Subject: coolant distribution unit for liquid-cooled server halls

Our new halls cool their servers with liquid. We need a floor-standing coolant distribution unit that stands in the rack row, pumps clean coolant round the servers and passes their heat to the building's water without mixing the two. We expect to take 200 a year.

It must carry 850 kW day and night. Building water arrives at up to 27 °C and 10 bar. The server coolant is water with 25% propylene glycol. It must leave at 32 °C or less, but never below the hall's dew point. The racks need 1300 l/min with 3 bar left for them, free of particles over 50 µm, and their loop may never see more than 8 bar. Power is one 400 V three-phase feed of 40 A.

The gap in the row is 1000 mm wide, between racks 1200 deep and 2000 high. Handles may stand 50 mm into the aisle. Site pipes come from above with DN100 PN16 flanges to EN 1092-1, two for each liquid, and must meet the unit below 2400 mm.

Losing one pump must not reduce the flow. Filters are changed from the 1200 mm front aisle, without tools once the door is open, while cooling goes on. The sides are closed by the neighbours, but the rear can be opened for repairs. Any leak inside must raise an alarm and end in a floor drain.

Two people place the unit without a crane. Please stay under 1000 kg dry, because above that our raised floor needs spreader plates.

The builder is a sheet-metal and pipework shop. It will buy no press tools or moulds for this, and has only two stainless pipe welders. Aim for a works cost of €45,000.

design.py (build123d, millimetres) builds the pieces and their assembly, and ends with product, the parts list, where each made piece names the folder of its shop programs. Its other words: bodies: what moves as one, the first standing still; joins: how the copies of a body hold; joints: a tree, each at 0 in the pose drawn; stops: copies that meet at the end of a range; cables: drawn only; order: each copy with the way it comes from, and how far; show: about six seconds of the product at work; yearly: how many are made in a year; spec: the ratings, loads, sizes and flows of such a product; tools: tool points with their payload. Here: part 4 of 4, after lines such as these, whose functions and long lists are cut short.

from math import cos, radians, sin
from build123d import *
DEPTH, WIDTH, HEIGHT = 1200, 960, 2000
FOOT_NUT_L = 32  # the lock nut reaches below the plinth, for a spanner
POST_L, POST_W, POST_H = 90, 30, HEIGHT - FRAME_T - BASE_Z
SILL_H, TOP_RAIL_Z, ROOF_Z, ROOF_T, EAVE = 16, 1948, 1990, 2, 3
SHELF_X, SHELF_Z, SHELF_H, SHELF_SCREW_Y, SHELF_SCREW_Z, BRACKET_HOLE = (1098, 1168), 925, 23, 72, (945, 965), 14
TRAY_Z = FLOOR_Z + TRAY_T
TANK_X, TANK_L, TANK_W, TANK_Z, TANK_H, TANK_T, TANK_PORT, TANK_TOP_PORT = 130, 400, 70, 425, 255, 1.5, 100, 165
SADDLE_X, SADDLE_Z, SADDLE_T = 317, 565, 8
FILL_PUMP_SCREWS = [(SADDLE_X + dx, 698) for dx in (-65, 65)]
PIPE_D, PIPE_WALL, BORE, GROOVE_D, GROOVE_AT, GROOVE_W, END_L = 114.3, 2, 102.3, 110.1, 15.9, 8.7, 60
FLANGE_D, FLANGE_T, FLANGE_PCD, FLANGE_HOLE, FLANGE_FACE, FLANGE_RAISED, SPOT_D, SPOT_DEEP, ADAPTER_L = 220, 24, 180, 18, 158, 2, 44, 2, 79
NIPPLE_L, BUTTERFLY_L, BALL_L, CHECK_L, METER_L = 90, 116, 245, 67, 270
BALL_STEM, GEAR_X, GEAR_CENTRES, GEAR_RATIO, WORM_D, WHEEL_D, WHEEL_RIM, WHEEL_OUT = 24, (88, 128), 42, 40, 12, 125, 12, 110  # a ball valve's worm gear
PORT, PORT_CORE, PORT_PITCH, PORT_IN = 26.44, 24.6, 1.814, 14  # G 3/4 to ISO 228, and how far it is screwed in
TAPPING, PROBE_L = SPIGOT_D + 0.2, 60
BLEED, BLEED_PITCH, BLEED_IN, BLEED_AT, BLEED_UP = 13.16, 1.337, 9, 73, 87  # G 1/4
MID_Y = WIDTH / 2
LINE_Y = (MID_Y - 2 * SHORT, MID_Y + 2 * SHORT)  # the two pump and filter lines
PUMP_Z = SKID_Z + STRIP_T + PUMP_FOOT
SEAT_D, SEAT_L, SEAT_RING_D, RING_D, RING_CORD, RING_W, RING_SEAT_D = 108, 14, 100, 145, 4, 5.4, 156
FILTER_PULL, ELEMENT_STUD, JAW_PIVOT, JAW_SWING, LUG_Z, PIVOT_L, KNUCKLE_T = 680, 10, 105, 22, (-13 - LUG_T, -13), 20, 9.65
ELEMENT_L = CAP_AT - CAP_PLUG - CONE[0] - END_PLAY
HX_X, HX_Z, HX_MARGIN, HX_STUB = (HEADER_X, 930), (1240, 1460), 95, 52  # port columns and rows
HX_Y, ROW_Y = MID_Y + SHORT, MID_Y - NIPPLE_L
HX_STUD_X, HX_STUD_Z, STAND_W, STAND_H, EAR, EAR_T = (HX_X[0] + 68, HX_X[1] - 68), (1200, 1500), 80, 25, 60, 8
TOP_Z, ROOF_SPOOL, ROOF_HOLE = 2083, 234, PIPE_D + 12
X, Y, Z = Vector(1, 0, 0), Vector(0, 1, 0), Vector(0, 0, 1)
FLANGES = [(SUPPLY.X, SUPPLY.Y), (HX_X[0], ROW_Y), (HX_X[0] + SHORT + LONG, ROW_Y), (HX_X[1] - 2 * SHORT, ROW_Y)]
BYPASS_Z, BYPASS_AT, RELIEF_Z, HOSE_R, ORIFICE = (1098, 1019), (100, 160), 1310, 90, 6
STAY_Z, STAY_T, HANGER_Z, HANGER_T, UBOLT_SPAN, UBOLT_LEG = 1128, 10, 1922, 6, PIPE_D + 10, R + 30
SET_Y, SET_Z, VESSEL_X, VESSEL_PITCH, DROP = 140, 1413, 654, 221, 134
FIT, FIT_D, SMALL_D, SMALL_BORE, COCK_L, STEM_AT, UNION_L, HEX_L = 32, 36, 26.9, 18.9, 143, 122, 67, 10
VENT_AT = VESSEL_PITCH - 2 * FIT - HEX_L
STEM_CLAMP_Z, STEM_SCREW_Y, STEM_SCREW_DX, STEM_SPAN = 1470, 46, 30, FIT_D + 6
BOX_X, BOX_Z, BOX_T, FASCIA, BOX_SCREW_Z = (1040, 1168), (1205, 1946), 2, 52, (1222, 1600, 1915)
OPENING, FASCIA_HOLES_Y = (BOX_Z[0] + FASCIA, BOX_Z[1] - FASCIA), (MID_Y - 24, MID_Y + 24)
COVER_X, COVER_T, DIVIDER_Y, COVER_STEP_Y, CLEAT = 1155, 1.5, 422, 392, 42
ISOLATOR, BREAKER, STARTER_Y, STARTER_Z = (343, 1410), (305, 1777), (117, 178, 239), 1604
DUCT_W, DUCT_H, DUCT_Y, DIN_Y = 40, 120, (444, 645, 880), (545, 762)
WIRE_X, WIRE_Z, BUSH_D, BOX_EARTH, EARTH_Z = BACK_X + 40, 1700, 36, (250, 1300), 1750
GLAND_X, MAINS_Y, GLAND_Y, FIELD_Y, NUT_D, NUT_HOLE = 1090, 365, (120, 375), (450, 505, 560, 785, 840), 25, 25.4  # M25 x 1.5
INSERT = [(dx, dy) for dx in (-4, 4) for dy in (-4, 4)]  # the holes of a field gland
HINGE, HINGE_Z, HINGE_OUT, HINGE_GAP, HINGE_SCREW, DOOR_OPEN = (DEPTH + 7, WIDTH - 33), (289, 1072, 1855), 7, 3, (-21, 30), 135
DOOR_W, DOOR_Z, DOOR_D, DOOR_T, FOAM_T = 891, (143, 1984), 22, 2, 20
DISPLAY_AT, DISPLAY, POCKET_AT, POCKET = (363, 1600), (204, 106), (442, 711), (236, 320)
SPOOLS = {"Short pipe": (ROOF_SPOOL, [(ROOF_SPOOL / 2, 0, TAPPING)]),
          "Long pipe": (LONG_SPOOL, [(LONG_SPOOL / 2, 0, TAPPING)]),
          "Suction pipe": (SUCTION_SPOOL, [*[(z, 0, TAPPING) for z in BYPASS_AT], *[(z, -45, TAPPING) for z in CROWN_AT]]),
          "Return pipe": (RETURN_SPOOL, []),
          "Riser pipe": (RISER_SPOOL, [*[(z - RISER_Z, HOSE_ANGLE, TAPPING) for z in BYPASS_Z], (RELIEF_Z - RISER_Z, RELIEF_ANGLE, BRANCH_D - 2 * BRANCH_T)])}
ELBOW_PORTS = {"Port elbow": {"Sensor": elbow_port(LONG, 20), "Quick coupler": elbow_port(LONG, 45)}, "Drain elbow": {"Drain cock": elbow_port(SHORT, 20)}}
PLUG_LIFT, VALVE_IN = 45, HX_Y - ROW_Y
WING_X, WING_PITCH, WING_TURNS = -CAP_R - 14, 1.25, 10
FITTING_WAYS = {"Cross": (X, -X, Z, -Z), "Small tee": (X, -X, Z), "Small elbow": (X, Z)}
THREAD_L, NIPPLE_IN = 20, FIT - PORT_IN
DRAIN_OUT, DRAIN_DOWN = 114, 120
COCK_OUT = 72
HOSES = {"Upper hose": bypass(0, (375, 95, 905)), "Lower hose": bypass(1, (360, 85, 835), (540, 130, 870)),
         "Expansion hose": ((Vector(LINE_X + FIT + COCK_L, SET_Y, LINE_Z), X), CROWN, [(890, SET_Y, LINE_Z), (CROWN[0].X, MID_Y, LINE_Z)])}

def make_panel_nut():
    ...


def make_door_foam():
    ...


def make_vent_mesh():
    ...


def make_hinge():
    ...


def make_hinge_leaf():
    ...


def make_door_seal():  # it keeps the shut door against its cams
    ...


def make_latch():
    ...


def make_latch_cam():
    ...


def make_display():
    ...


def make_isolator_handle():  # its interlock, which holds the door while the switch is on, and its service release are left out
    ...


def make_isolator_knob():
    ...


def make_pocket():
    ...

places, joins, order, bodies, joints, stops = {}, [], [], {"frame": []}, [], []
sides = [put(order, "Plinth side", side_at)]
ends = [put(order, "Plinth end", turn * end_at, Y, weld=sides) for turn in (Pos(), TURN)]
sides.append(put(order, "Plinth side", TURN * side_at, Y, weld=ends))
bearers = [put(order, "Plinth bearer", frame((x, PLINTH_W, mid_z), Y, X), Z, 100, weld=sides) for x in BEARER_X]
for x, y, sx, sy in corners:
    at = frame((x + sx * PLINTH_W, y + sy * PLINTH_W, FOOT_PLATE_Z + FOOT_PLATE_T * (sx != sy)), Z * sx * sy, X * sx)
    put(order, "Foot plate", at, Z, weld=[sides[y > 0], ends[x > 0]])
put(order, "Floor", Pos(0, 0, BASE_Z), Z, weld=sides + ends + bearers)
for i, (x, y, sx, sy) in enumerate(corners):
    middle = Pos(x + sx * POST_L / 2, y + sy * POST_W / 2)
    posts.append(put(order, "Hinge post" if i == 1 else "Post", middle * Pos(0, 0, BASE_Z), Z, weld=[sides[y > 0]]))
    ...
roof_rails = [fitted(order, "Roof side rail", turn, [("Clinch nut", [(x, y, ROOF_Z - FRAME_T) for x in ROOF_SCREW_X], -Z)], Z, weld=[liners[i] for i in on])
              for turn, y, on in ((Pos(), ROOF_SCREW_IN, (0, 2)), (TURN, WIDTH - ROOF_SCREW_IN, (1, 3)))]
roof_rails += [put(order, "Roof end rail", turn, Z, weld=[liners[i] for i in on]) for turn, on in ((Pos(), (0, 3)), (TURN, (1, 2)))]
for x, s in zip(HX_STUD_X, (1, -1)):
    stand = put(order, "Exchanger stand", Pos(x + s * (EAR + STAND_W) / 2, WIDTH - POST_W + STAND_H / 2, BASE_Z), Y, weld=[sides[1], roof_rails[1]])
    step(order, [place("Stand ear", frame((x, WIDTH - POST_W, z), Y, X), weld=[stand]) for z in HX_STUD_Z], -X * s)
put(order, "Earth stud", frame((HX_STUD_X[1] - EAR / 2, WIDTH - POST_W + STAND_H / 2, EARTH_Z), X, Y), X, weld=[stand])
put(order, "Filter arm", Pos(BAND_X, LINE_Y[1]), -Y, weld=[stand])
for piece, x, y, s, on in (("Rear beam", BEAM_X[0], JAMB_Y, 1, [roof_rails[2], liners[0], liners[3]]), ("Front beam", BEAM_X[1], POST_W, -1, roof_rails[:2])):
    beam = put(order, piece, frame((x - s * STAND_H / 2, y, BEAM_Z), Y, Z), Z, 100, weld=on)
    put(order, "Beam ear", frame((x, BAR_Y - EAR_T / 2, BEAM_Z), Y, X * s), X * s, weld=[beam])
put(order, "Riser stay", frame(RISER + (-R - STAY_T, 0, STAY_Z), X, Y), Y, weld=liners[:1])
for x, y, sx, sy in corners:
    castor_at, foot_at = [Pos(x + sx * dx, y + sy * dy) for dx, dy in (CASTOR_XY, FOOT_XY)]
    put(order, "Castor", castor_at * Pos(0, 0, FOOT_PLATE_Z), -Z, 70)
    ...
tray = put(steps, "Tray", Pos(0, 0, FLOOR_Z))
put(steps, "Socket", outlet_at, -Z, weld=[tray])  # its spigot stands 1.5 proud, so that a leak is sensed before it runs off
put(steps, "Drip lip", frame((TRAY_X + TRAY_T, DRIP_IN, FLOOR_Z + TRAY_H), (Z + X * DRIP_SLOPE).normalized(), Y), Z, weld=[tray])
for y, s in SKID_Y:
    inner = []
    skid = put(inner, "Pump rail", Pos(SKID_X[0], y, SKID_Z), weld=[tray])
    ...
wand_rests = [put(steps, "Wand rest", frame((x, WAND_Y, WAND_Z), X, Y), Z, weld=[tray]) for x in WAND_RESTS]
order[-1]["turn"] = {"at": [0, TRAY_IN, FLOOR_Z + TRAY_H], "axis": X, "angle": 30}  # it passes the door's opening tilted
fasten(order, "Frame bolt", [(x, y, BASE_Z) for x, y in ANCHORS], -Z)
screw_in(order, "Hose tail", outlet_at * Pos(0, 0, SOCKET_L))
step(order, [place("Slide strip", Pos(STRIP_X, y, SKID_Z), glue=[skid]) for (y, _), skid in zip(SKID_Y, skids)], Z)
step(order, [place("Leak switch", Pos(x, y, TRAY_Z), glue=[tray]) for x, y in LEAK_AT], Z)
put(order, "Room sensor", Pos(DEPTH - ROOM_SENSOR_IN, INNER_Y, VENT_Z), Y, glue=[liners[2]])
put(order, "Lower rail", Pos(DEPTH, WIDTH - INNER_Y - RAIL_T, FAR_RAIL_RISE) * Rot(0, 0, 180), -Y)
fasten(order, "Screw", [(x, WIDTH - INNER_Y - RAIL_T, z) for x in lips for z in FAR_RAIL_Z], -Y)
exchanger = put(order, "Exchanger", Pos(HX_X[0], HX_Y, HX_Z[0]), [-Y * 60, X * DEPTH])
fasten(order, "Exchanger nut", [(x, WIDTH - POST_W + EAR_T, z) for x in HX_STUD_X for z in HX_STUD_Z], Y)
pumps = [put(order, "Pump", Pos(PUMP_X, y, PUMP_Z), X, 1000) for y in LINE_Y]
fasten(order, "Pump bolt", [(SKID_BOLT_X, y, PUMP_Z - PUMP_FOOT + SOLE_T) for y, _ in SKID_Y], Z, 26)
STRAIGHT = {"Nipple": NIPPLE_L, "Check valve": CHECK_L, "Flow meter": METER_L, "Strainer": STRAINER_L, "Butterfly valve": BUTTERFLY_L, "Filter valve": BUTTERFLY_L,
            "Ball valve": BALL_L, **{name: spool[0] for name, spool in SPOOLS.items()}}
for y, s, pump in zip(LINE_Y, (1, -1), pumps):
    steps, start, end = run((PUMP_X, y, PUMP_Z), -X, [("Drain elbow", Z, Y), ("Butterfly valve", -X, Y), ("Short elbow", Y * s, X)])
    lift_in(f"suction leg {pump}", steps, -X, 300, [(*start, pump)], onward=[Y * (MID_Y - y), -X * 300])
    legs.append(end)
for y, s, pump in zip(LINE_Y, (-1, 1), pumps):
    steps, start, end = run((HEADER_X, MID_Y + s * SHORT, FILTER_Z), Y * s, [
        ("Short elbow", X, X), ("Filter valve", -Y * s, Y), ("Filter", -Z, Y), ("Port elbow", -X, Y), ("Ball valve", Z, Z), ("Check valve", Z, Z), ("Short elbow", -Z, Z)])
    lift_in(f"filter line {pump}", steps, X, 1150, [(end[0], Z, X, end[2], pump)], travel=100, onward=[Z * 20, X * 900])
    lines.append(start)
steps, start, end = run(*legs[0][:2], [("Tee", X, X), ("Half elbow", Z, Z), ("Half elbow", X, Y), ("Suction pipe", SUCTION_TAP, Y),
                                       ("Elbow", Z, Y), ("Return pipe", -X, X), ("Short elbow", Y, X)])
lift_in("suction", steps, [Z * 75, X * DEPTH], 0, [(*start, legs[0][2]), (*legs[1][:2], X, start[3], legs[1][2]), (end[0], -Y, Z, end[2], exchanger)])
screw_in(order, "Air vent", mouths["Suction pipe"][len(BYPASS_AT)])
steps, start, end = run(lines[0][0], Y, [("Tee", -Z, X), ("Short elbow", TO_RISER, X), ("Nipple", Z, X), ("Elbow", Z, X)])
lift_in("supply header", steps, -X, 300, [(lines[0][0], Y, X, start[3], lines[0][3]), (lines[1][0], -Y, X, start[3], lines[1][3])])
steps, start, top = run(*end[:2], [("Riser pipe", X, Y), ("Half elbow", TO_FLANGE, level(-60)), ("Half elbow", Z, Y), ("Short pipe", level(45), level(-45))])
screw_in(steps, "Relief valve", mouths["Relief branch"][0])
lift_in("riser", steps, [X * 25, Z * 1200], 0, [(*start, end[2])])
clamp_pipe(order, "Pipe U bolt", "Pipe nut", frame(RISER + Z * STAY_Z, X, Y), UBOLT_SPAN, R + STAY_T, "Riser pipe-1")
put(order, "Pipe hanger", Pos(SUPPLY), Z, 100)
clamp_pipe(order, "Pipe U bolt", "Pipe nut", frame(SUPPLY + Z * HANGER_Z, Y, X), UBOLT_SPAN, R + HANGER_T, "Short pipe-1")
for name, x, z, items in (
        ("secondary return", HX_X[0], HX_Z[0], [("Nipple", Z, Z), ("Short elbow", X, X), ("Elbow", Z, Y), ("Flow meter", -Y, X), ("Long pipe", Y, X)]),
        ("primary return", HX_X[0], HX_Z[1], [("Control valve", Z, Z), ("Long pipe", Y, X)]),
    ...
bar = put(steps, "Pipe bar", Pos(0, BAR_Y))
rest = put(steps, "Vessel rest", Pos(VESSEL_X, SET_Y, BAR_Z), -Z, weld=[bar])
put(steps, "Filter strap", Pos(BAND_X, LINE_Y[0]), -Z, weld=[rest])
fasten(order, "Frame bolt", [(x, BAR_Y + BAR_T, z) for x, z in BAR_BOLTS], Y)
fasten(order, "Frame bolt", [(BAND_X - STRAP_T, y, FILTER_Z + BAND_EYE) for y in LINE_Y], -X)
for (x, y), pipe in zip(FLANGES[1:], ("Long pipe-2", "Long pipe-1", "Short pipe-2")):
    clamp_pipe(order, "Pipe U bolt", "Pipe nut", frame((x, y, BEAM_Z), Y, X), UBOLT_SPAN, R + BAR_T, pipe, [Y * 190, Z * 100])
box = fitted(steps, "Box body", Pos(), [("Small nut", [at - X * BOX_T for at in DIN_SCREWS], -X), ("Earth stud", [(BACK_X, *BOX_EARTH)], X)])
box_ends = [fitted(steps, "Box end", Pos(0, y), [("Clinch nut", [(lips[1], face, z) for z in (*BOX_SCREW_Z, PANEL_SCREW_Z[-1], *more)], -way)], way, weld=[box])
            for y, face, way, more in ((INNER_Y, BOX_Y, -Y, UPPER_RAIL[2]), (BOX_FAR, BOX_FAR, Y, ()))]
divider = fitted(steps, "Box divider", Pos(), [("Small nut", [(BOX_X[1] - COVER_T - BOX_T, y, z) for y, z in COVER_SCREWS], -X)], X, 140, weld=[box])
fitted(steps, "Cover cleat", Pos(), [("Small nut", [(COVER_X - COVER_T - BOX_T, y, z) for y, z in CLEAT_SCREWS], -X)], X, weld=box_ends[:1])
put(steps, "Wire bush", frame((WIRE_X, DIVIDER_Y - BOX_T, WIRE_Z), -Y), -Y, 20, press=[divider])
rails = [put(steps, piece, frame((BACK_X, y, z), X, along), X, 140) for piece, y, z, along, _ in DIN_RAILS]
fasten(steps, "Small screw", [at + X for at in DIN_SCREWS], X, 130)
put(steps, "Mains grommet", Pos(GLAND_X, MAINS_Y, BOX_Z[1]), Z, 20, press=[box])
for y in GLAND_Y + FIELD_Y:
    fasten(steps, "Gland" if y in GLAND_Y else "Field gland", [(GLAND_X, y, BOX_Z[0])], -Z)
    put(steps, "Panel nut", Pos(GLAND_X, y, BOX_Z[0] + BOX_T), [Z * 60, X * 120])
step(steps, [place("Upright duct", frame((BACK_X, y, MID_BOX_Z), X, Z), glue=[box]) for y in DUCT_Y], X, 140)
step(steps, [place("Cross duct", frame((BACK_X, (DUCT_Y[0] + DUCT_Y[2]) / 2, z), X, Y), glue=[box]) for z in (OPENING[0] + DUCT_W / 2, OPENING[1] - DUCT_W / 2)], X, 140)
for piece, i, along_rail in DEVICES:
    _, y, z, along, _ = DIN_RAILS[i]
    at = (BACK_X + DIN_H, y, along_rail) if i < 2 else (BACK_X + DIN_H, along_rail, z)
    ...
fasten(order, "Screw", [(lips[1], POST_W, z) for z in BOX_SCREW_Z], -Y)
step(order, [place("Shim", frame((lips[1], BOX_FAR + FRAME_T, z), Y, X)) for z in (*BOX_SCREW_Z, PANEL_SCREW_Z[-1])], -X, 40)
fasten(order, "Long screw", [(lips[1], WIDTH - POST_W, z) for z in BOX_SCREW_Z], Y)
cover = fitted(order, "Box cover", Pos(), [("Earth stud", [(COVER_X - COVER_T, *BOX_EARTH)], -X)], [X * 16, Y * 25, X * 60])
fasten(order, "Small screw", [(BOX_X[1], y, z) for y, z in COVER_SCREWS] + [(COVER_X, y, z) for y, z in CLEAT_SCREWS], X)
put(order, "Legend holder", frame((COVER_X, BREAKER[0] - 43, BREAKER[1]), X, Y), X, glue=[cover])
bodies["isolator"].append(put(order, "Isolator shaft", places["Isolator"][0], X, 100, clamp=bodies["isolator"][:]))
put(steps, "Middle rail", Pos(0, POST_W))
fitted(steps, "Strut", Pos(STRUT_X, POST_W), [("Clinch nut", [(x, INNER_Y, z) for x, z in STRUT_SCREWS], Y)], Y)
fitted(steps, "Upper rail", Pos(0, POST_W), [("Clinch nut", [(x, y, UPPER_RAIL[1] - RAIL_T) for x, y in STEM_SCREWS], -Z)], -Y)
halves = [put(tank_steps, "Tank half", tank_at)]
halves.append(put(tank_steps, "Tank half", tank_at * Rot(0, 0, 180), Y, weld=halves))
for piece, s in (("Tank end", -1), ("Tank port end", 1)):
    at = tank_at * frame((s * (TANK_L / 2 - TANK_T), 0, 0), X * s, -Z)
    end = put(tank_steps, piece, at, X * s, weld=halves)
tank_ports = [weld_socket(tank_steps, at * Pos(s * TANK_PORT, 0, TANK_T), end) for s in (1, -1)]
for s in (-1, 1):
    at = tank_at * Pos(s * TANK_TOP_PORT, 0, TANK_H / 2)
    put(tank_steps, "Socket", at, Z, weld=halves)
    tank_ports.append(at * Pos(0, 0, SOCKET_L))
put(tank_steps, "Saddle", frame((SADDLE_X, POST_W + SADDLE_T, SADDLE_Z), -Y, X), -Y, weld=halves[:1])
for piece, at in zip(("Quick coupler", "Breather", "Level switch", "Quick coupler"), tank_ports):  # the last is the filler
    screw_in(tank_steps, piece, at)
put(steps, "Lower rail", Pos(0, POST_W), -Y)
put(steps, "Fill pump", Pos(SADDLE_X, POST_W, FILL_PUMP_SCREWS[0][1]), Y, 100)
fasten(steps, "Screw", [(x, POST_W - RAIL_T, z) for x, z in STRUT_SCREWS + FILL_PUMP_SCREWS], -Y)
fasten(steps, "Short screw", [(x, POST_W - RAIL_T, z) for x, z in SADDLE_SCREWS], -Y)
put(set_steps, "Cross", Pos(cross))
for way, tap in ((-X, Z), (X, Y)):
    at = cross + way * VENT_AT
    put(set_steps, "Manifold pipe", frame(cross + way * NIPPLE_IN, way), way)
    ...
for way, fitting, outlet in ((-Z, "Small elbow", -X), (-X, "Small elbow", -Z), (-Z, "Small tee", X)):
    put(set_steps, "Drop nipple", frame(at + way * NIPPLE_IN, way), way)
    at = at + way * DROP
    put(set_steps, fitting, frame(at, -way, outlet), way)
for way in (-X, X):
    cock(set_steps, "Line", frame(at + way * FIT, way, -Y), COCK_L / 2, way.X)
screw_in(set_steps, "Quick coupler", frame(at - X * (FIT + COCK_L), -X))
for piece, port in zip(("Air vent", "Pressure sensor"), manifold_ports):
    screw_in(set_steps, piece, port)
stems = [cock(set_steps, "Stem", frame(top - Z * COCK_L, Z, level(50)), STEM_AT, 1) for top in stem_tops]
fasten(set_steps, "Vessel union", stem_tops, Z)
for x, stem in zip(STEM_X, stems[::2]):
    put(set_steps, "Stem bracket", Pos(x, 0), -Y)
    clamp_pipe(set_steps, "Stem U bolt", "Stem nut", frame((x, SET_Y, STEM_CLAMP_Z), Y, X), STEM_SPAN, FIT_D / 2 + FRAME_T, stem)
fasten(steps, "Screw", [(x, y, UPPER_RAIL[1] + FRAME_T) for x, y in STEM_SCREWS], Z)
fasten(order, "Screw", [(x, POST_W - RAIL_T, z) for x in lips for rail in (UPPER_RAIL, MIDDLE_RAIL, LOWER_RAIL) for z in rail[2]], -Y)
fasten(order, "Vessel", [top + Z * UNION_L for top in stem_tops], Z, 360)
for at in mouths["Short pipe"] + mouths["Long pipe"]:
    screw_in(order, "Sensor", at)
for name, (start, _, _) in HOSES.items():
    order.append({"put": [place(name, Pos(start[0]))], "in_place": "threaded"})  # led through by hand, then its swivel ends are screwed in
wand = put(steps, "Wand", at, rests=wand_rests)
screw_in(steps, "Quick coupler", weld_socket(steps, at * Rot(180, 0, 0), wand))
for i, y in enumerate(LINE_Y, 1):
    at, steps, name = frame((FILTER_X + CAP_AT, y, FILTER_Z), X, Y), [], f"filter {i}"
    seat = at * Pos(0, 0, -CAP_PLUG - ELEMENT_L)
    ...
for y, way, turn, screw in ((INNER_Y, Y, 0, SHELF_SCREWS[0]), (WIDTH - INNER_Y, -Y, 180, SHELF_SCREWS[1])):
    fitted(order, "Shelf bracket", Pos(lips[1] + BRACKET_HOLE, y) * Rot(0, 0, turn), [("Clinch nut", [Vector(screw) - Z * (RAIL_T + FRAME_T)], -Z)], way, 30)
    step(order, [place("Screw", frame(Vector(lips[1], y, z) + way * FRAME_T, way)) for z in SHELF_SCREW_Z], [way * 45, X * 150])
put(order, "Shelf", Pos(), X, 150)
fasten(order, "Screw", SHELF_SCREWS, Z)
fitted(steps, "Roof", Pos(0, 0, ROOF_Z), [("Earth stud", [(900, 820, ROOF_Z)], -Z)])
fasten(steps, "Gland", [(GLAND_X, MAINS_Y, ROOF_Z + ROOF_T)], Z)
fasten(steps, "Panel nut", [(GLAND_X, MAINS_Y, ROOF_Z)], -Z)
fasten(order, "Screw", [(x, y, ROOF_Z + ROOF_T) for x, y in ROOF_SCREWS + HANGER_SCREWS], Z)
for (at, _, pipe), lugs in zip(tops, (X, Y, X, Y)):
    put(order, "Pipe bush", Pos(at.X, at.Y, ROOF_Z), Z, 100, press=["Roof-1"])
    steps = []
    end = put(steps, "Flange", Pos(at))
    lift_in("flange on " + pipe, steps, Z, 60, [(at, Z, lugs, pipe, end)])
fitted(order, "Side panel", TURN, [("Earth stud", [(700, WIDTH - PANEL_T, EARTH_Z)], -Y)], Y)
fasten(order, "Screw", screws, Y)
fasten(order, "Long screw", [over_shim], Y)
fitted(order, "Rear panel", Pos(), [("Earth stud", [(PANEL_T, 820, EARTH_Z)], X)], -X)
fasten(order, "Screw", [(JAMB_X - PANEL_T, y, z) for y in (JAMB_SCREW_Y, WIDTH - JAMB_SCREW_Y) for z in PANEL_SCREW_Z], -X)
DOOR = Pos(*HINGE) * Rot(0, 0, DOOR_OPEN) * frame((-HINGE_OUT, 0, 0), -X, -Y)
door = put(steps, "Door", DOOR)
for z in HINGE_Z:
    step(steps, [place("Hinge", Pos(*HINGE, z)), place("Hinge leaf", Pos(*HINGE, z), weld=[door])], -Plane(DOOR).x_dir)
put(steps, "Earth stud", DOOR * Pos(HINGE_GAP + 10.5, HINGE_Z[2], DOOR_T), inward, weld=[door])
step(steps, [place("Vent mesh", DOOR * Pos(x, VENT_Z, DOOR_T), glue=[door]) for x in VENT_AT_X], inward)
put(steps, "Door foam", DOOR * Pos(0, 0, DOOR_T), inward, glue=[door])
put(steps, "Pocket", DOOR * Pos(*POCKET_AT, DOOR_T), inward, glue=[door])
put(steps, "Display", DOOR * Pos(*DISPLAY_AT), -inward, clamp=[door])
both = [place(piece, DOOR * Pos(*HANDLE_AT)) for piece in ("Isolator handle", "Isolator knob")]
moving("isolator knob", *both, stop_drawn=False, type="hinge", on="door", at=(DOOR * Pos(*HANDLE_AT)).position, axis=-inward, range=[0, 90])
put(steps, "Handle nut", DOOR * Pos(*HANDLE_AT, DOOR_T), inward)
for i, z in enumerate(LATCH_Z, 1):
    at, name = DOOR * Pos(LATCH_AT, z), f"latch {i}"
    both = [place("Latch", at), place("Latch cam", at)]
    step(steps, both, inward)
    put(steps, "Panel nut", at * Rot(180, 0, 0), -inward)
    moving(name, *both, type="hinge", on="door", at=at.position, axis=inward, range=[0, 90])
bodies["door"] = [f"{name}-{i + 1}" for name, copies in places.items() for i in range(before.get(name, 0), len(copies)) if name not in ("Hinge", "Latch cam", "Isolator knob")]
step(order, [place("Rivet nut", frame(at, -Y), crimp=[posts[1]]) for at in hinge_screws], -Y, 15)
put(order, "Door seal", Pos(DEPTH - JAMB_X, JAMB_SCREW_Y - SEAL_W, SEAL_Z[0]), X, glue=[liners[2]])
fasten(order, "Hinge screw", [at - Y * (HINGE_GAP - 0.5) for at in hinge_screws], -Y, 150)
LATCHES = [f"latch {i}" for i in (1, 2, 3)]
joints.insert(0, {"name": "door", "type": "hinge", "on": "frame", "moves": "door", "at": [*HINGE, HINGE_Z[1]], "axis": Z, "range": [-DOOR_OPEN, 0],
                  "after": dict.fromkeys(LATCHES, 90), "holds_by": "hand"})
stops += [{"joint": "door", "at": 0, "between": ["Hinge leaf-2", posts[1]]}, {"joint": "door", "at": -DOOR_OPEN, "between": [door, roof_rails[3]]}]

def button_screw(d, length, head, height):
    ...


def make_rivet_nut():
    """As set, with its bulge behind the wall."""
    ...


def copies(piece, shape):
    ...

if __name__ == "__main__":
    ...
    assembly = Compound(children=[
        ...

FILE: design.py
        *copies("Hinge", make_hinge()),  # Hinge
        *copies("Hinge leaf", make_hinge_leaf()),  # Hinge leaf
        *copies("Vent mesh", make_vent_mesh()),  # Vent mesh

        *copies("Door foam", make_door_foam()),  # Door foam
        *copies("Pocket", make_pocket()),  # Pocket
        *copies("Display", make_display()),  # Display
        *copies("Isolator handle", make_isolator_handle()),  # Isolator handle
        *copies("Isolator knob", make_isolator_knob()),  # Isolator knob
        *copies("Handle nut", make_panel_nut()),  # Handle nut
        *copies("Latch", make_latch()),  # Latch
        *copies("Latch cam", make_latch_cam()),  # Latch cam
        *copies("Rivet nut", make_rivet_nut()),  # Rivet nut
        *copies("Door seal", make_door_seal()),  # Door seal
        *copies("Hinge screw", button_screw(5, 12, 9.5, 2.75)),  # Hinge screw
    ])

# ======== The product
STEEL, SHEET, GALV, SS = "mild steel S235", "steel DC01", "galvanised steel DX51D", "stainless steel 304"
BLACK, GREY, ZINC, BRIGHT, RED, BLUE = "#262626 paint", "#b4b4b2 paint", "zinc steel", "stainless steel", "#7a1519 paint", "#1d5282 paint"


def made(material, finish, *names):
    return {name: {"folder": name.lower().replace(" ", "_"), "material": material, "finish": finish} for name in names}


def bought(name, material, finish, grams, *threads, **more):
    return {"bought": name, "material": material, "finish": finish, "grams": grams, **({"threads": list(threads)} if threads else {}), **more}


def thread(male, at, way, length=PORT_IN, d=PORT, pitch=PORT_PITCH):
    return {"male": male, "d": d, "pitch": pitch, "from": Vector(at), "to": Vector(at) + way * length}


def lead(d, finish, *points):
    """A cable or hose through points of the frame, or through (body, point) pairs."""
    on = [(q[0], Vector(q[1])) if len(tuple(q)) == 2 else ("frame", Vector(q)) for q in points]
    ways = [(on[min(i + 1, len(on) - 1)][1] - on[max(i - 1, 0)][1]).normalized() for i in range(len(on))]
    return {"d": d, "finish": finish, "through": [[body, q, way] for (body, q), way in zip(on, ways)]}

def tip(piece, number, *local):
    return (places[piece][number - 1] * Pos(*local)).position


def out_of_box(y, dx=0, dy=0):
    return [(GLAND_X + dx, y + dy, BOX_Z[0] + dz) for dz in (40, 0, -25, -40)]


def on_door(x, z, deep=11):
    return "door", (DOOR * Pos(x, z, deep)).position


def sensor(number, piece="Sensor"):
    return tip(piece, number, 0, 0, 58)


def stud(number):
    return tip("Earth stud", number, 0, 0, 14)


def in_duct(number, *heights):
    return [(WIRE_X, DUCT_Y[number], z) for z in heights]


def through_divider():
    return [(WIRE_X, DIVIDER_Y - 25, WIRE_Z), (WIRE_X, DIVIDER_Y, WIRE_Z), (WIRE_X, DUCT_Y[0] + 4, WIRE_Z - 6)]


def terminal(piece, number=1, along=0, side=1):
    """The terminals of a rail device: side 1 is its top, or the near side on an upright rail."""
    return tip(piece, number, along, side * HALF_WIDTH.get(piece, 60), 45)


def into_bay(y, hole):
    return [*out_of_box(y, *hole)[::-1], (WIRE_X, max(y - 30, DUCT_Y[0]), OPENING[0] + DUCT_W / 2), *in_duct(0, 1310, 1400, 1560)]


def to_sill(y):
    return [(x, y, TRAY_Z + 10) for x in (820, 1150)]


HALF_WIDTH = {"Isolator": 45, "Motor breaker": 48.5, "Supply breaker": 48.5, "Control breaker": 42.5, "Terminal strip": 45, "Earth terminals": 45, "Relay bank": 45,
              "Fuse holder": 55, "Service socket": 55}
CABLE, CLEAR, EARTH, DRIVE_TOP = "black rubber", "#9a9a9a plastic", "#5aa02c plastic", PUMP_Z + 302
UNDER_BOX = [(1052, 120, 1170), (1052, 400, 1175)]
BEHIND_RAIL = [(600, 245, 1320), (700, 235, 1320), (980, 235, 1310), (1025, 300, 1210), UNDER_BOX[1]]
BEHIND_BOX = [(980, 570, 1850), (1032, 570, 1700), (1032, 570, 1400), (1032, 565, 1200), (1055, 560, 1160)]
FAR_POST = [(1075, 880, 960), (1070, 855, 1130)]
TO_PUMPS = [[*out_of_box(GLAND_Y[0]), (1050, 75, 1020), (1045, 72, 760), (1045, 120, DRIVE_TOP)],
            [*out_of_box(GLAND_Y[1])[:3], (1094, 383, 1148), (1105, 405, 1123), (1122, 445, 1115), (1140, 510, 1143), (1145, 600, 1180), (1145, 700, 1188), (1145, 800, 1188),
             (1120, 885, 1130), (1052, 880, 1020), (1045, 870, 760), (1045, 840, DRIVE_TOP)]]
FIELD = [  # the leads of each field gland
    [[(1080, 130, DRIVE_TOP), (1068, 100, 760), (1055, 100, 1080), *UNDER_BOX],  # speed and run signals of a drive
     [sensor(1), (1120, 200, 790), (1070, 110, 860), (1055, 100, 1080), *UNDER_BOX],
     *[[*start, (600, 118, 690), (980, 65, 680), (1029, 50, 780), (1029, 50, 1090), *UNDER_BOX]
       for start in ([tip("Fill pump", 1, -20, 74, 26), (330, 125, 715)], [tip("Level switch", 1, 0, 0, 26), (190, 110, 750), (330, 125, 715)])]],
    [[tip("Control valve", 1, 0, -55, 315), (260, 250, 1400), (330, 245, 1330), *BEHIND_RAIL],
     [tip("Flow meter", 1, 120, 0, 125), (400, 245, 1440), (440, 245, 1340), *BEHIND_RAIL],
     [sensor(1, "Pressure sensor"), (830, 255, 1380), *BEHIND_RAIL[2:]],
     [tip("Leak switch", 1, 0, 0, 100), (90, 50, 400), (90, 50, 1200), (150, 55, 1290), (400, 180, 1320), *BEHIND_RAIL]],
    [[sensor(3), (335, 268, 1935), (290, 300, 1875), (275, 400, 1865), (320, 580, 1880), *BEHIND_BOX], *[[sensor(i), sensor(i) + (50, 35, 0), *BEHIND_BOX] for i in (4, 5, 6)]],
    [[tip("Filter valve", i, 160, 0, BUTTERFLY_L / 2 + 110), (520, 560, 1060), (850, 580, 1080), (1000, 590, 1125), (1055, 640, 1185), (1055, 740, 1180)] for i in (1, 2)],
    [[(1080, 830, DRIVE_TOP), (1080, 860, 760), *FAR_POST], [sensor(2), (1120, 760, 790), (1080, 850, 850), *FAR_POST],
     [tip("Leak switch", 2, 0, 0, 100), (1085, 905, 680), (1087, 890, 800), *FAR_POST],
     [tip("Room sensor", 1, 0, 11, 47), (1135, 46, 480), (1130, 50, 780), (1125, 75, 880), *[(1125, y, SHELF_Z - 14) for y in (130, 200, 730, 800)],  # in the shelf's channel
      (1100, 850, 888), (1078, 875, 915), *FAR_POST]]]
FIELD_LEADS = [route + into_bay(y, hole) for y, routes in zip(FIELD_Y, FIELD) for hole, route in zip(INSERT, routes)]
cables = [  # each has all the cores of its circuit
    lead(16, CABLE, (GLAND_X, MAINS_Y, ROOF_Z + 44), (GLAND_X, MAINS_Y, BOX_Z[1] - 60), (1100, 360, 1700), (1095, 345, 1520), terminal("Isolator")),
    lead(14, CABLE, terminal("Isolator", side=-1), (1095, 325, 1325), (1095, 280, 1322), terminal("Harmonic filter", 1, 60, -1)),
    *[lead(9, CABLE, terminal("Harmonic filter", 1, y - 190), (1095, y, 1515), terminal(piece, i, 0, -1))
      for y, (piece, i) in zip(STARTER_Y, (("Motor breaker", 1), ("Motor breaker", 2), ("Supply breaker", 1)))],
    lead(15, CABLE, terminal("Motor breaker", 1), (1095, 95, 1685), (1095, 70, 1640), (1095, 70, 1350), *TO_PUMPS[0]),
    lead(15, CABLE, terminal("Motor breaker", 2), (1115, 150, 1690), (1125, 70, 1660), (1125, 70, 1350), (1115, 180, 1290), (1095, 335, 1285), *TO_PUMPS[1]),
    *[lead(4, EARTH, stud(2), (1085, y, 1285), *route) for y, route in zip((170, 335), TO_PUMPS)],  # the earth cores of the two motor cables
    lead(4, EARTH, stud(2), (1080, 220, 1315), terminal("Harmonic filter", 1, 0, -1)),
    lead(6, CABLE, terminal("Supply breaker"), (1095, 225, 1685), terminal("Power supply", side=-1)),
    lead(5, CABLE, terminal("Power supply"), (1095, 250, 1865), terminal("Control breaker")),
    lead(5, CABLE, terminal("Control breaker", side=-1), (1075, 325, 1705), *through_divider(), *in_duct(0, 1740, 1820), (WIRE_X, 545, 1874), (WIRE_X, 800, 1874),
         *in_duct(2, 1840), terminal("Fuse holder", side=-1)),
    lead(5, CABLE, terminal("Fuse holder"), *in_duct(1, 1770), terminal("Controller", 1, 100)),
    lead(5, CABLE, terminal("Relay bank", 1, 30, -1), *in_duct(1, 1570, 1620), terminal("Terminal strip", 1, -60, -1)),
    *[lead(5, CABLE, terminal("Controller", 1, x), *in_duct(1, z), terminal(piece, side=side))
      for piece, x, z, side in (("Terminal strip", 60, 1690, -1), ("Relay bank", -100, 1515, -1), ("Input module", -120, 1450, -1), ("Network switch", -140, 1450, 1))],
    lead(5, CABLE, terminal("Network switch", side=-1), *in_duct(2, 1385), terminal("Service socket", side=-1)),
    lead(5, CABLE, terminal("Controller", side=-1), (1120, DUCT_Y[2], 1640), (1172, 865, 1690), on_door(34, 1640, 32), on_door(70, 1610, 14), on_door(150, 1600), on_door(DISPLAY_AT[0] - DISPLAY[0] / 2, DISPLAY_AT[1])),
    *[lead(4.5, CABLE, *route, terminal("Terminal strip", 1, 10 * i - 80)) for i, route in enumerate(FIELD_LEADS)],
    lead(5, CABLE, *[(x, y, TRAY_Z + 2.5) for x, y in ((85, 74), (80, 300), (80, 760), (82, 850), (130, 902), (220, 905), (800, 905), (1071, 902))]),  # leak-sensing cord
    lead(4, EARTH, terminal("Isolator", 1, 20), (1090, 385, 1640), *through_divider(), *in_duct(0, 1640), terminal("Earth terminals")),
    lead(4, EARTH, terminal("Earth terminals", side=-1), *in_duct(1, 1640, 1830), (1110, 850, 1874), (1172, 860, 1850), on_door(34, 1800, 32), on_door(32, 1838, 19), ("door", stud(7))),
    lead(6, EARTH, terminal("Earth terminals", 1, 10), *in_duct(0, 1650), *through_divider()[::-1], (1075, 392, 1500), (1075, 385, 1330), stud(2)),
    lead(4, EARTH, stud(2), (1095, 230, 1270), stud(3)),
    lead(5, EARTH, stud(1), (950, 880, 1750), (1025, 800, 1680), *[(1032, 790, z) for z in (1620, 1560, 1260, 1200)], (1055, 788, 1160), *into_bay(FIELD_Y[3], INSERT[3]), terminal("Earth terminals", 1, -10)),
    *[lead(4, EARTH, stud(1), stud(1) + (10, -45, 0), (stud(1) + stud(i)) / 2 - (0, 70, 40), stud(i)) for i in (4, 5, 6)],

    lead(22, CLEAR, tip("Relief valve", 1, 55, 0, 46), (150, 62, 1462), (72, 66, 1380), (66, 64, 1100), (70, 66, 780), (72, 110, 680), (68, 95, 360), (140, 125, 235), (280, 135, 205)),

    # Drain and bleed hoses end at the front sill, where they are taken out and led into a can
    *[lead(14, CLEAR, tip("Drain valve", i, DRAIN_OUT, 0, DRAIN_DOWN), (662, y, 740), (655, y2, 600), (660, y3, 230), (760, y3, TRAY_Z + 12), *to_sill(y3))
      for i, y, y2, y3 in ((1, 140, 70, 75), (2, 820, 890, 875))],
    *[lead(8, CLEAR, tip("Bleed cock", i, 28, 0, 15), (985, y + s * 50, 1120), (975, y + s * 130, 1000), *[(975, y + s * 199, z) for z in (680, 620, 300, 230)], to_sill(y + s * 175)[-1])
      for i, y, s in zip((1, 2), LINE_Y, (-1, 1))],
    *[lead(14, CLEAR, tip("Drain cock", i, 0, 0, COCK_OUT), *route, (560, y, TRAY_Z + 14), (620, y, TRAY_Z + 10), *to_sill(y)) for i, y, route in (
        (1, 455, [(140, 300, 160), (260, 430, TRAY_Z + 10)]), (2, 505, [(140, 660, 160), (260, 530, TRAY_Z + 10)]),
        (3, MID_Y, [(660, 385, 1230), (560, 390, 1000), (548, 392, 700), (520, 470, 560), (500, MID_Y, 230)]))],
    # To fill the tank from a drum, these two are plugged on the wand and on the filler
    lead(12, CLEAR, tip("Quick coupler", 3, 0, 0, 66), (660, 62, 500), (650, 80, 690), (520, 112, 730), (440, 95, 726), tip("Fill pump", 1, 93, 56, 26)),
    lead(12, CLEAR, tip("Fill pump", 1, 93, 28, 26), (450, 70, 745), (400, 150, 790), (300, 165, 860), (225, 185, 1000), (235, 145, 1130), tip("Quick coupler", 5, 0, 0, 66)),
]

O = Vector()
PLUG, NUT = thread(True, O, -Z), thread(False, O, Z, 5, NUT_D, 1.5)
PVC, NYLON, IRON, SS316 = "PVC", "PA6 V0", "ductile iron", "stainless steel 316"
BUTTERFLY = "grooved butterfly valve DN100 PN16 Cv 800, EPDM seat, lever with detent"
BALL = f"grooved ball valve DN100 PN16 Cv 1400, PTFE seats, with worm gear {GEAR_RATIO}:1 150 N m and handwheel"
ACTUATED = "grooved butterfly valve DN100 PN16 Cv 800, EPDM seat, with geared actuator 24 V 15 W and end switches"
CONTROL = "grooved angle control valve DN100 PN16 Cv 240 with actuator 24 V 6 W"
HINGE_NAME, LATCH_NAME = "cabinet hinge 80 mm with 135 degree stop, one leaf to screw and one to weld", "quarter-turn cam latch with ramped cam, friction spring, 8 mm square key"
CAP_CLAMP = "hinged hygienic clamp 6 in 10 bar with captive wing screw"
COCK, STEM_COCK = "ball valve G3/4 male-female PN40 with lever", "ball valve G3/4 male-male PN40 with lever"
SWITCH, HANDLE = "mains isolator switch 400 V 63 A, DIN rail clip, shaft clamp", "door-coupling isolator handle with door interlock and service release, for a keyed 6 mm shaft"

product = {
    "name": "Floor-standing coolant distribution unit",
    "yearly": 200,
    "pieces": {
        **made(STEEL, BLACK, "Plinth side", "Plinth end", "Plinth bearer", "Foot plate", "Floor", "Post", "Hinge post", "Post cap", "Left liner", "Right liner",
               "Roof side rail", "Roof end rail", "Exchanger stand", "Stand ear", "Riser stay", "Filter arm", "Rear beam", "Front beam", "Beam ear"),
        **made(SHEET, BLACK, "Roof", "Side panel", "Rear panel", "Door"),
        **made(SHEET, GREY, "Box body", "Box end", "Box divider", "Cover cleat", "Box cover"),
        **made(GALV, ZINC, "Upper rail", "Middle rail", "Lower rail", "Strut", "Shelf", "Shelf bracket", "Stem bracket"),
        **made(SS, BRIGHT, "Tray", "Drip lip", "Pump rail", "Rail boss", "Pump guide", "Pump stop", "Wand", "Wand rest", "Tank half", "Tank end", "Tank port end", "Saddle",
               "Grooved end", "Nipple", *SPOOLS, "Socket", "Relief branch", "Filter outlet", "Filter shell", "Filter band", "Filter ferrule", "Filter cap", "Cap handle", "Clamp lug"),
        **{name: {**made(SS, BRIGHT, name)[name], "threads": [thread(True, O, Z, THREAD_L), thread(True, Z * (centres - 2 * NIPPLE_IN), -Z, THREAD_L)]}
           for name, centres in (("Drop nipple", DROP), ("Manifold pipe", VENT_AT))},
        **made("aluminium 5052-H32", "white paint", "Vent mesh"),
        **made(STEEL, ZINC, "Pipe hanger", "Pipe bar", "Vessel rest", "Filter strap"),
        **made("foam", "#363636 plastic", "Door foam"),
        **made("PET", "#d8cfa8 plastic", "Slide strip"),
        "Foot": bought("levelling foot M16 x 75, 80 across, 15 kN", SS, BRIGHT, 500, thread(True, Z * 37, Z, 75, 16, 2)),
        "Foot nut": bought(f"long hexagon nut M16 x {FOOT_NUT_L}", SS, BRIGHT, 75, thread(False, O, Z, FOOT_NUT_L, 16, 2)),
        "Castor": bought("low swivel castor 65, 82 high, 500 kg, stem M16 x 20", STEEL, "#cfcac4 plastic", 1100, thread(True, O, Z, 20, 16, 2)),
        "Pump": bought("end-suction pump DN100 1550 l/min 5.2 bar on slide feet, with motor and drive 400 V 18.5 kW", SS, "#1c1c1c paint", 147000),
        "Exchanger": bought("brazed plate heat exchanger 1000 kW at 4 K approach, 126 plates, grooved DN100, insulated", SS316, BLACK, 183000,
                            *[thread(True, (x - HX_X[0], WIDTH - POST_W - HX_Y, z - HX_Z[0]), Y, 25, 12, 1.75) for x in HX_STUD_X for z in HX_STUD_Z]),
        "Elbow": bought("grooved elbow 90 DN100", SS, BRIGHT, 2100),
        "Short elbow": bought("grooved short-radius elbow 90 DN100", SS, BRIGHT, 1800),
        "Half elbow": bought("grooved elbow 45 DN100", SS, BRIGHT, 1400),
        **{name: bought(text, SS, BRIGHT, grams, *[thread(False, at, -way, 15) for at, way in ELBOW_PORTS[name].values()]) for name, text, grams in
           (("Port elbow", "grooved elbow 90 DN100 with two G3/4 outlets", 2300), ("Drain elbow", "grooved short-radius drain elbow 90 DN100 with G3/4 outlet", 1900))},
        "Flange": bought("grooved flange adapter DN100 PN16 to EN 1092-1", SS, BRIGHT, 5700),
        "Tee": bought("grooved tee DN100", SS, BRIGHT, 2700),
        "Filter tee": bought("reducing tee 150 x DN100, weld ends, grooved branch and G1/4 vent boss", SS, BRIGHT, 2200,
                             thread(False, (-BLEED_UP, 0, BLEED_AT), X, BLEED_IN + 2, BLEED, BLEED_PITCH)),
        "Coupling half": bought("rigid grooved pipe clamp coupling DN100, one housing with its bolt and nut", IRON, RED, 750),
        "Coupling gasket": bought("EPDM gasket for grooved coupling DN100", "rubber EPDM", "black rubber", 70),
        "Butterfly valve": bought(BUTTERFLY, SS316, BRIGHT, 3200),
        "Butterfly disc": bought(BUTTERFLY, SS316, "#3a3a3a paint", 1000),
        "Filter valve": bought(ACTUATED, SS316, BRIGHT, 5400),
        "Filter disc": bought(ACTUATED, SS316, BRIGHT, 800),
        "Ball valve": bought(BALL, SS316, BRIGHT, 10000),
        "Valve ball": bought(BALL, SS316, "#3a3a3a paint", 4000),
        "Valve wheel": bought(BALL, SS, "#3a3a3a paint", 400),
        "Check valve": bought("grooved dual-plate check valve DN100 Cv 390", SS316, RED, 1300),
        "Control valve": bought(CONTROL, SS316, BLUE, 17000),
        "Control plug": bought(CONTROL, SS316, BRIGHT, 1200),
        "Flow meter": bought("magnetic flow meter DN100 24 V 5 W, grooved", SS316, BLUE, 9000),
        "Strainer": bought("grooved tee strainer DN100 Cv 330", SS316, BLACK, 11000),
        "Filter element": bought(f"mesh filter basket {SEAT_D} x {ELEMENT_L}, 25 micron", SS316, BRIGHT, 1500, thread(True, Z * ELEMENT_L, Z, ELEMENT_STUD, 10, 1.5)),
        "Cap ring": {"bought": f"ORING {RING_D}x{RING_CORD}", "material": "rubber EPDM"},
        "Seat ring": {"bought": f"ORING {SEAT_RING_D}x{RING_CORD}", "material": "rubber EPDM"},
        "Clamp jaw": bought(CAP_CLAMP, SS, BRIGHT, 350),
        "Clamp screw jaw": bought(CAP_CLAMP, SS, BRIGHT, 350),
        "Wing screw": bought(CAP_CLAMP, SS, BRIGHT, 70),
        "Clamp pivot": bought(f"shoulder screw 8 x {PIVOT_L}, M6", SS, BRIGHT, 14, thread(True, O, -Z, 10, 6, 1)),
        "Pipe U bolt": bought("U-bolt pipe clamp DN100 M10", SS, "blackened steel", 220, *[thread(True, (s * UBOLT_SPAN / 2, 0, -UBOLT_LEG), Z, 35, 10, 1.5) for s in (-1, 1)]),
        "Stem U bolt": bought("U-bolt pipe clamp 36 M6", SS, BRIGHT, 30, *[thread(True, (s * STEM_SPAN / 2, 0, -FIT_D / 2 - 12), Z, 20, 6, 1) for s in (-1, 1)]),
        **{name: bought(f"threaded {name.split()[-1].lower()} G3/4 ISO 4144", SS316, BRIGHT, 70 * len(ways), *[thread(False, way * FIT, -way, 16) for way in ways])
           for name, ways in FITTING_WAYS.items()},
        "Stem valve": bought(STEM_COCK, SS316, BRIGHT, 430, PLUG, thread(True, Z * COCK_L, Z)),
        "Stem lever": bought(STEM_COCK, SS, BRIGHT, 50),
        "Line valve": bought(COCK, SS316, BRIGHT, 520, PLUG, thread(False, Z * COCK_L, -Z, 16)),
        "Line lever": bought(COCK, SS, "black plastic", 80),
        "Vessel union": bought("hexagon union G3/4", SS316, BRIGHT, 600, thread(False, O, Z, 16), thread(False, Z * UNION_L, -Z, 16)),
        "Vessel": bought("expansion vessel 8 l 10 bar, EPDM membrane, G3/4", SS, "#d2d2d2 paint", 2300, PLUG),
        "Air vent": bought("automatic air vent G3/4 10 bar", SS, BRIGHT, 300, PLUG),
        "Relief valve": bought("relief valve G3/4 7 bar with test lever", SS316, BRIGHT, 900, PLUG),
        "Sensor": bought(f"pressure and temperature transmitter G3/4 24 V 0.5 W, probe {PROBE_L}", SS316, BRIGHT, 140, PLUG),
        "Pressure sensor": bought("pressure transmitter G3/4 24 V 0.5 W", SS316, BRIGHT, 130, PLUG),
        "Level switch": bought(f"float level switch G3/4 24 V, stem {TANK_H}, low and high contacts", SS316, BRIGHT, 220, PLUG),
        "Hexagon nipple": bought("hexagon nipple G3/4 ISO 4144", SS316, BRIGHT, 90, PLUG, thread(True, Z * HEX_L, Z)),
        "Hose tail": bought("elbow hose tail G3/4 x 22", SS316, BRIGHT, 150, PLUG),
        "Drain cock": bought("drain cock G3/4 PN16 with hose tail", SS316, BRIGHT, 280, PLUG),
        "Bleed cock": bought("bleed cock G1/4 PN16 with hose tail", SS316, BRIGHT, 60, thread(True, O, -Z, BLEED_IN, BLEED, BLEED_PITCH)),
        "Quick coupler": bought("self-sealing fill coupler G3/4", SS316, BRIGHT, 150, PLUG),
        "Breather": bought("tank breather G3/4 with gauze", SS316, BRIGHT, 110, PLUG),
        "Drain valve": bought("angle drain cock G3/4 with hose tail", SS316, BRIGHT, 450, PLUG),
        **{name: bought("braided EPDM hose DN16 with swivel ends G3/4" + ("" if name == "Expansion hose" else f" and minimum-flow orifice {ORIFICE} mm"), "rubber EPDM", BRIGHT, 600,
                        thread(True, O, -a[1]), thread(True, b[0] - a[0], -b[1]), flexible=True) for name, (a, b, _) in HOSES.items()},
        "Fill pump": bought("diaphragm fill pump 24 V 30 W with check valve and brass inserts", "PA6", "black plastic", 900,
                            *[thread(False, (x - SADDLE_X, 0, 0), Y, 11, 6, 1) for x, _ in FILL_PUMP_SCREWS]),
        "Leak switch": bought("conductive leak switch 24 V with two electrodes and cord input, adhesive base", PVC, "white plastic", 40),
        "Room sensor": bought("room temperature and humidity transmitter 24 V 0.5 W, adhesive base", "PC-ABS V0", "black plastic", 60),
        "Long DIN rail": bought("DIN rail 35 x 7.5 x 540", GALV, ZINC, 180),
        "Short DIN rail": bought("DIN rail 35 x 7.5 x 310", GALV, ZINC, 110),
        "Upright duct": bought("slotted wiring duct 40 x 120 x 557, self-adhesive", PVC, "#858585 plastic", 380),
        "Cross duct": bought("slotted wiring duct 40 x 120 x 476, self-adhesive", PVC, "#858585 plastic", 330),
        "Isolator": bought(SWITCH, NYLON, "#858585 plastic", 340),
        "Isolator hub": bought(SWITCH, NYLON, "black plastic", 10),
        "Isolator shaft": bought("keyed isolator shaft 6 square, with its clamp", STEEL, ZINC, 30),
        "Motor breaker": bought("motor circuit breaker 400 V 40 A, DIN rail clip", NYLON, "#7f93a6 plastic", 360),
        "Supply breaker": bought("motor circuit breaker 400 V 1.6 A, DIN rail clip", NYLON, "#7f93a6 plastic", 300),
        "Control breaker": bought("two-pole circuit breaker 24 V 6 A, DIN rail clip", NYLON, "white plastic", 230),
        "Terminal strip": bought("terminal blocks 24 V, 30 of three tiers, DIN rail clip", NYLON, "#b0b0b0 plastic", 600),
        "Earth terminals": bought("earth terminal blocks, DIN rail clamp", NYLON, "#18b018 plastic", 110),
        "Relay bank": bought("six relays 24 V, DIN rail clip", NYLON, "#b0b0b0 plastic", 380),
        "Harmonic filter": bought("three-phase mains filter 400 V 63 A, DIN rail clip", NYLON, "#b0b0b0 plastic", 2000),
        "Input module": bought("analogue input module 24 V 3 W, DIN rail clip", NYLON, "#b0b0b0 plastic", 300),
        "Network switch": bought("network switch 24 V 4 W, DIN rail clip", NYLON, "#9a9a9a plastic", 350),
        "Fuse holder": bought("two-pole fuse holder 24 V 4 A, DIN rail clip", NYLON, "#c81414 plastic", 110),
        "Controller": bought("programmable controller 24 V 12 W, DIN rail clip", NYLON, "white plastic", 900),
        "Power supply": bought("power supply 400 V to 24 V 120 W, DIN rail clip", NYLON, "#9a9a9a plastic", 700),
        "Service socket": bought("network socket module, DIN rail clip", NYLON, "white plastic", 90),
        "End bracket": bought("DIN rail end clamp with screw", NYLON, "#858585 plastic", 12),
        "Legend holder": bought("legend holder 38 x 90, self-adhesive", "PC", "#dcdcdc plastic", 10),
        "Gland": bought("cable gland M25 x 1.5", "PA6", "black plastic", 20, thread(True, O, -Z, 10, NUT_D, 1.5)),
        "Field gland": bought("cable gland M25 x 1.5 with insert for 4 x 5, and blanking pins", "PA6", "black plastic", 22, thread(True, O, -Z, 10, NUT_D, 1.5)),
        "Mains grommet": bought("rubber membrane grommet M25", "rubber EPDM", "black rubber", 4),
        "Shim": bought("slotted shims 28 x 24 for M6, pack of four leaves 1 thick", SS, BRIGHT, 17),
        "Wire bush": bought("rubber edge bush 36", "rubber EPDM", "black rubber", 4),
        "Pipe bush": bought("rubber pipe grommet DN100", "rubber EPDM", "black rubber", 30),
        "Panel nut": bought("lock nut M25 x 1.5", "PA6", "black plastic", 5, NUT),
        "Handle nut": bought("lock nut M25 x 1.5, yellow", "PA6", "#d8d010 plastic", 5, NUT),
        "Isolator handle": bought(HANDLE, NYLON, "#d8d010 plastic", 70, thread(True, O, Z, 12, NUT_D, 1.5)),
        "Isolator knob": bought(HANDLE, NYLON, "#c81414 plastic", 40),
        "Display": bought("touch display 7 in 24 V 6 W with panel clip", "PC-ABS V0", "#4a4a4a plastic", 600),
        "Pocket": bought("document pocket A4, self-adhesive", "PS", "#363636 plastic", 260),
        "Earth stud": bought("weld-on earthing plate with stud, toothed washer and nut", STEEL, "copper", 16),
        "Weld nut": bought("weld nut DIN 929 M10", SS, BRIGHT, 12, thread(False, O, Z, 8, 10, 1.5)),
        "Door seal": bought("self-adhesive foam strip 10 x 5", "foam", "black rubber", 15),
        "Hinge": bought(HINGE_NAME, STEEL, BLACK, 80),
        "Hinge leaf": bought(HINGE_NAME, STEEL, BLACK, 60),
        "Latch": bought(LATCH_NAME, "zinc", "black paint", 90, thread(True, Z * DOOR_T, -Z, 8 + DOOR_T, NUT_D, 1.5)),
        "Latch cam": bought(LATCH_NAME, STEEL, ZINC, 60),
        "Screw": {"bought": "ISO7380 M6x12"}, "Short screw": {"bought": "ISO7380 M6x10"}, "Small screw": {"bought": "ISO7380 M5x8"}, "Hinge screw": {"bought": "ISO7380 M5x12"},
        **dict.fromkeys(("Pump bolt", "Frame bolt"), bought("hexagon bolt M10 x 25 with nylon locking patch", SS, BRIGHT, 26, thread(True, O, -Z, 25, 10, 1.5))),
        **{name: {"bought": size, "material": SS, "finish": BRIGHT} for name, size in
           (("Wave washer", "DIN137 M8"), ("Exchanger nut", "ISO7040 M12"), ("Pipe nut", "ISO7040 M10"), ("Stem nut", "ISO7040 M6"))},
        "Long screw": {"bought": "ISO7380 M6x16"}, "Clinch nut": {"bought": "CLINCH M6"}, "Small nut": {"bought": "CLINCH M5"},
        "Rivet nut": bought("knurled blind rivet nut M5, flush head", STEEL, ZINC, 2, thread(False, O, -Z, 9.5, 5, 0.8)),
    },

    "bodies": bodies, "joins": joins, "joints": joints, "stops": stops, "order": order, "cables": cables,
    "spec": {
        "size": [None, None, TOP_Z + ADAPTER_L], "volts": 400, "watts": 19200,
        "grams": 1175000,  # dry, with guessed masses for the bought pieces
        "mates": [["Flange-1", f"PCD {FLANGE_PCD}"]],
        "swap": {"pull": [1, 0, 0], "grip": "Cap handle-1", "release": "wing screw 1", "tools": False},
        "air": {"in": [1, 0, 0], "watts": 2000, "rise": 15},
        "loop": {"of": "PG25", "lpm": 1490, "bar": 6, "outside_bar": 3.5, "drop_bar": 1.7},
        "flows": [{"of": "PG25", "bar": 6, "lpm": 1490, "bore": 100, "in": [*FLANGES[2], TOP_Z + END_L], "out": [*FLANGES[0], TOP_Z + END_L]},
                  {"of": "water", "bar": 10, "lpm": 1430, "bore": 100, "in": [*FLANGES[3], TOP_Z + END_L], "out": [*FLANGES[1], TOP_Z + END_L],
                   "open": {"control valve": 0}, "shut": {"control valve": PLUG_LIFT}}]},
    "show": [{"move": {"control valve": 30, "valve wheel 1": 90 * GEAR_RATIO, "ball valve 1": 90, "filter valve 1": 90}, "seconds": 0.8},
             {"move": {"wing screw 1": 360 * WING_TURNS}, "seconds": 0.4},
             {"move": {"clamp 1 lower": JAW_SWING, "clamp 1 upper": JAW_SWING}, "seconds": 0.3},
             {"move": {"filter 1": 450}, "seconds": 0.9},
             {"move": {"filter 1": 0}, "seconds": 0.9},
             {"move": {"clamp 1 lower": 0, "clamp 1 upper": 0}, "seconds": 0.3},
             {"move": {"wing screw 1": 0}, "seconds": 0.4},
             {"move": {"control valve": 0, "valve wheel 1": 0, "ball valve 1": 0, "filter valve 1": 0, **dict.fromkeys(LATCHES, 90)}, "seconds": 0.7},
             {"move": {"door": -DOOR_OPEN}, "seconds": 1.3},
             {"move": {**dict.fromkeys(LATCHES, 0), "isolator": 90, "isolator knob": 90}, "seconds": 0.5}],
}
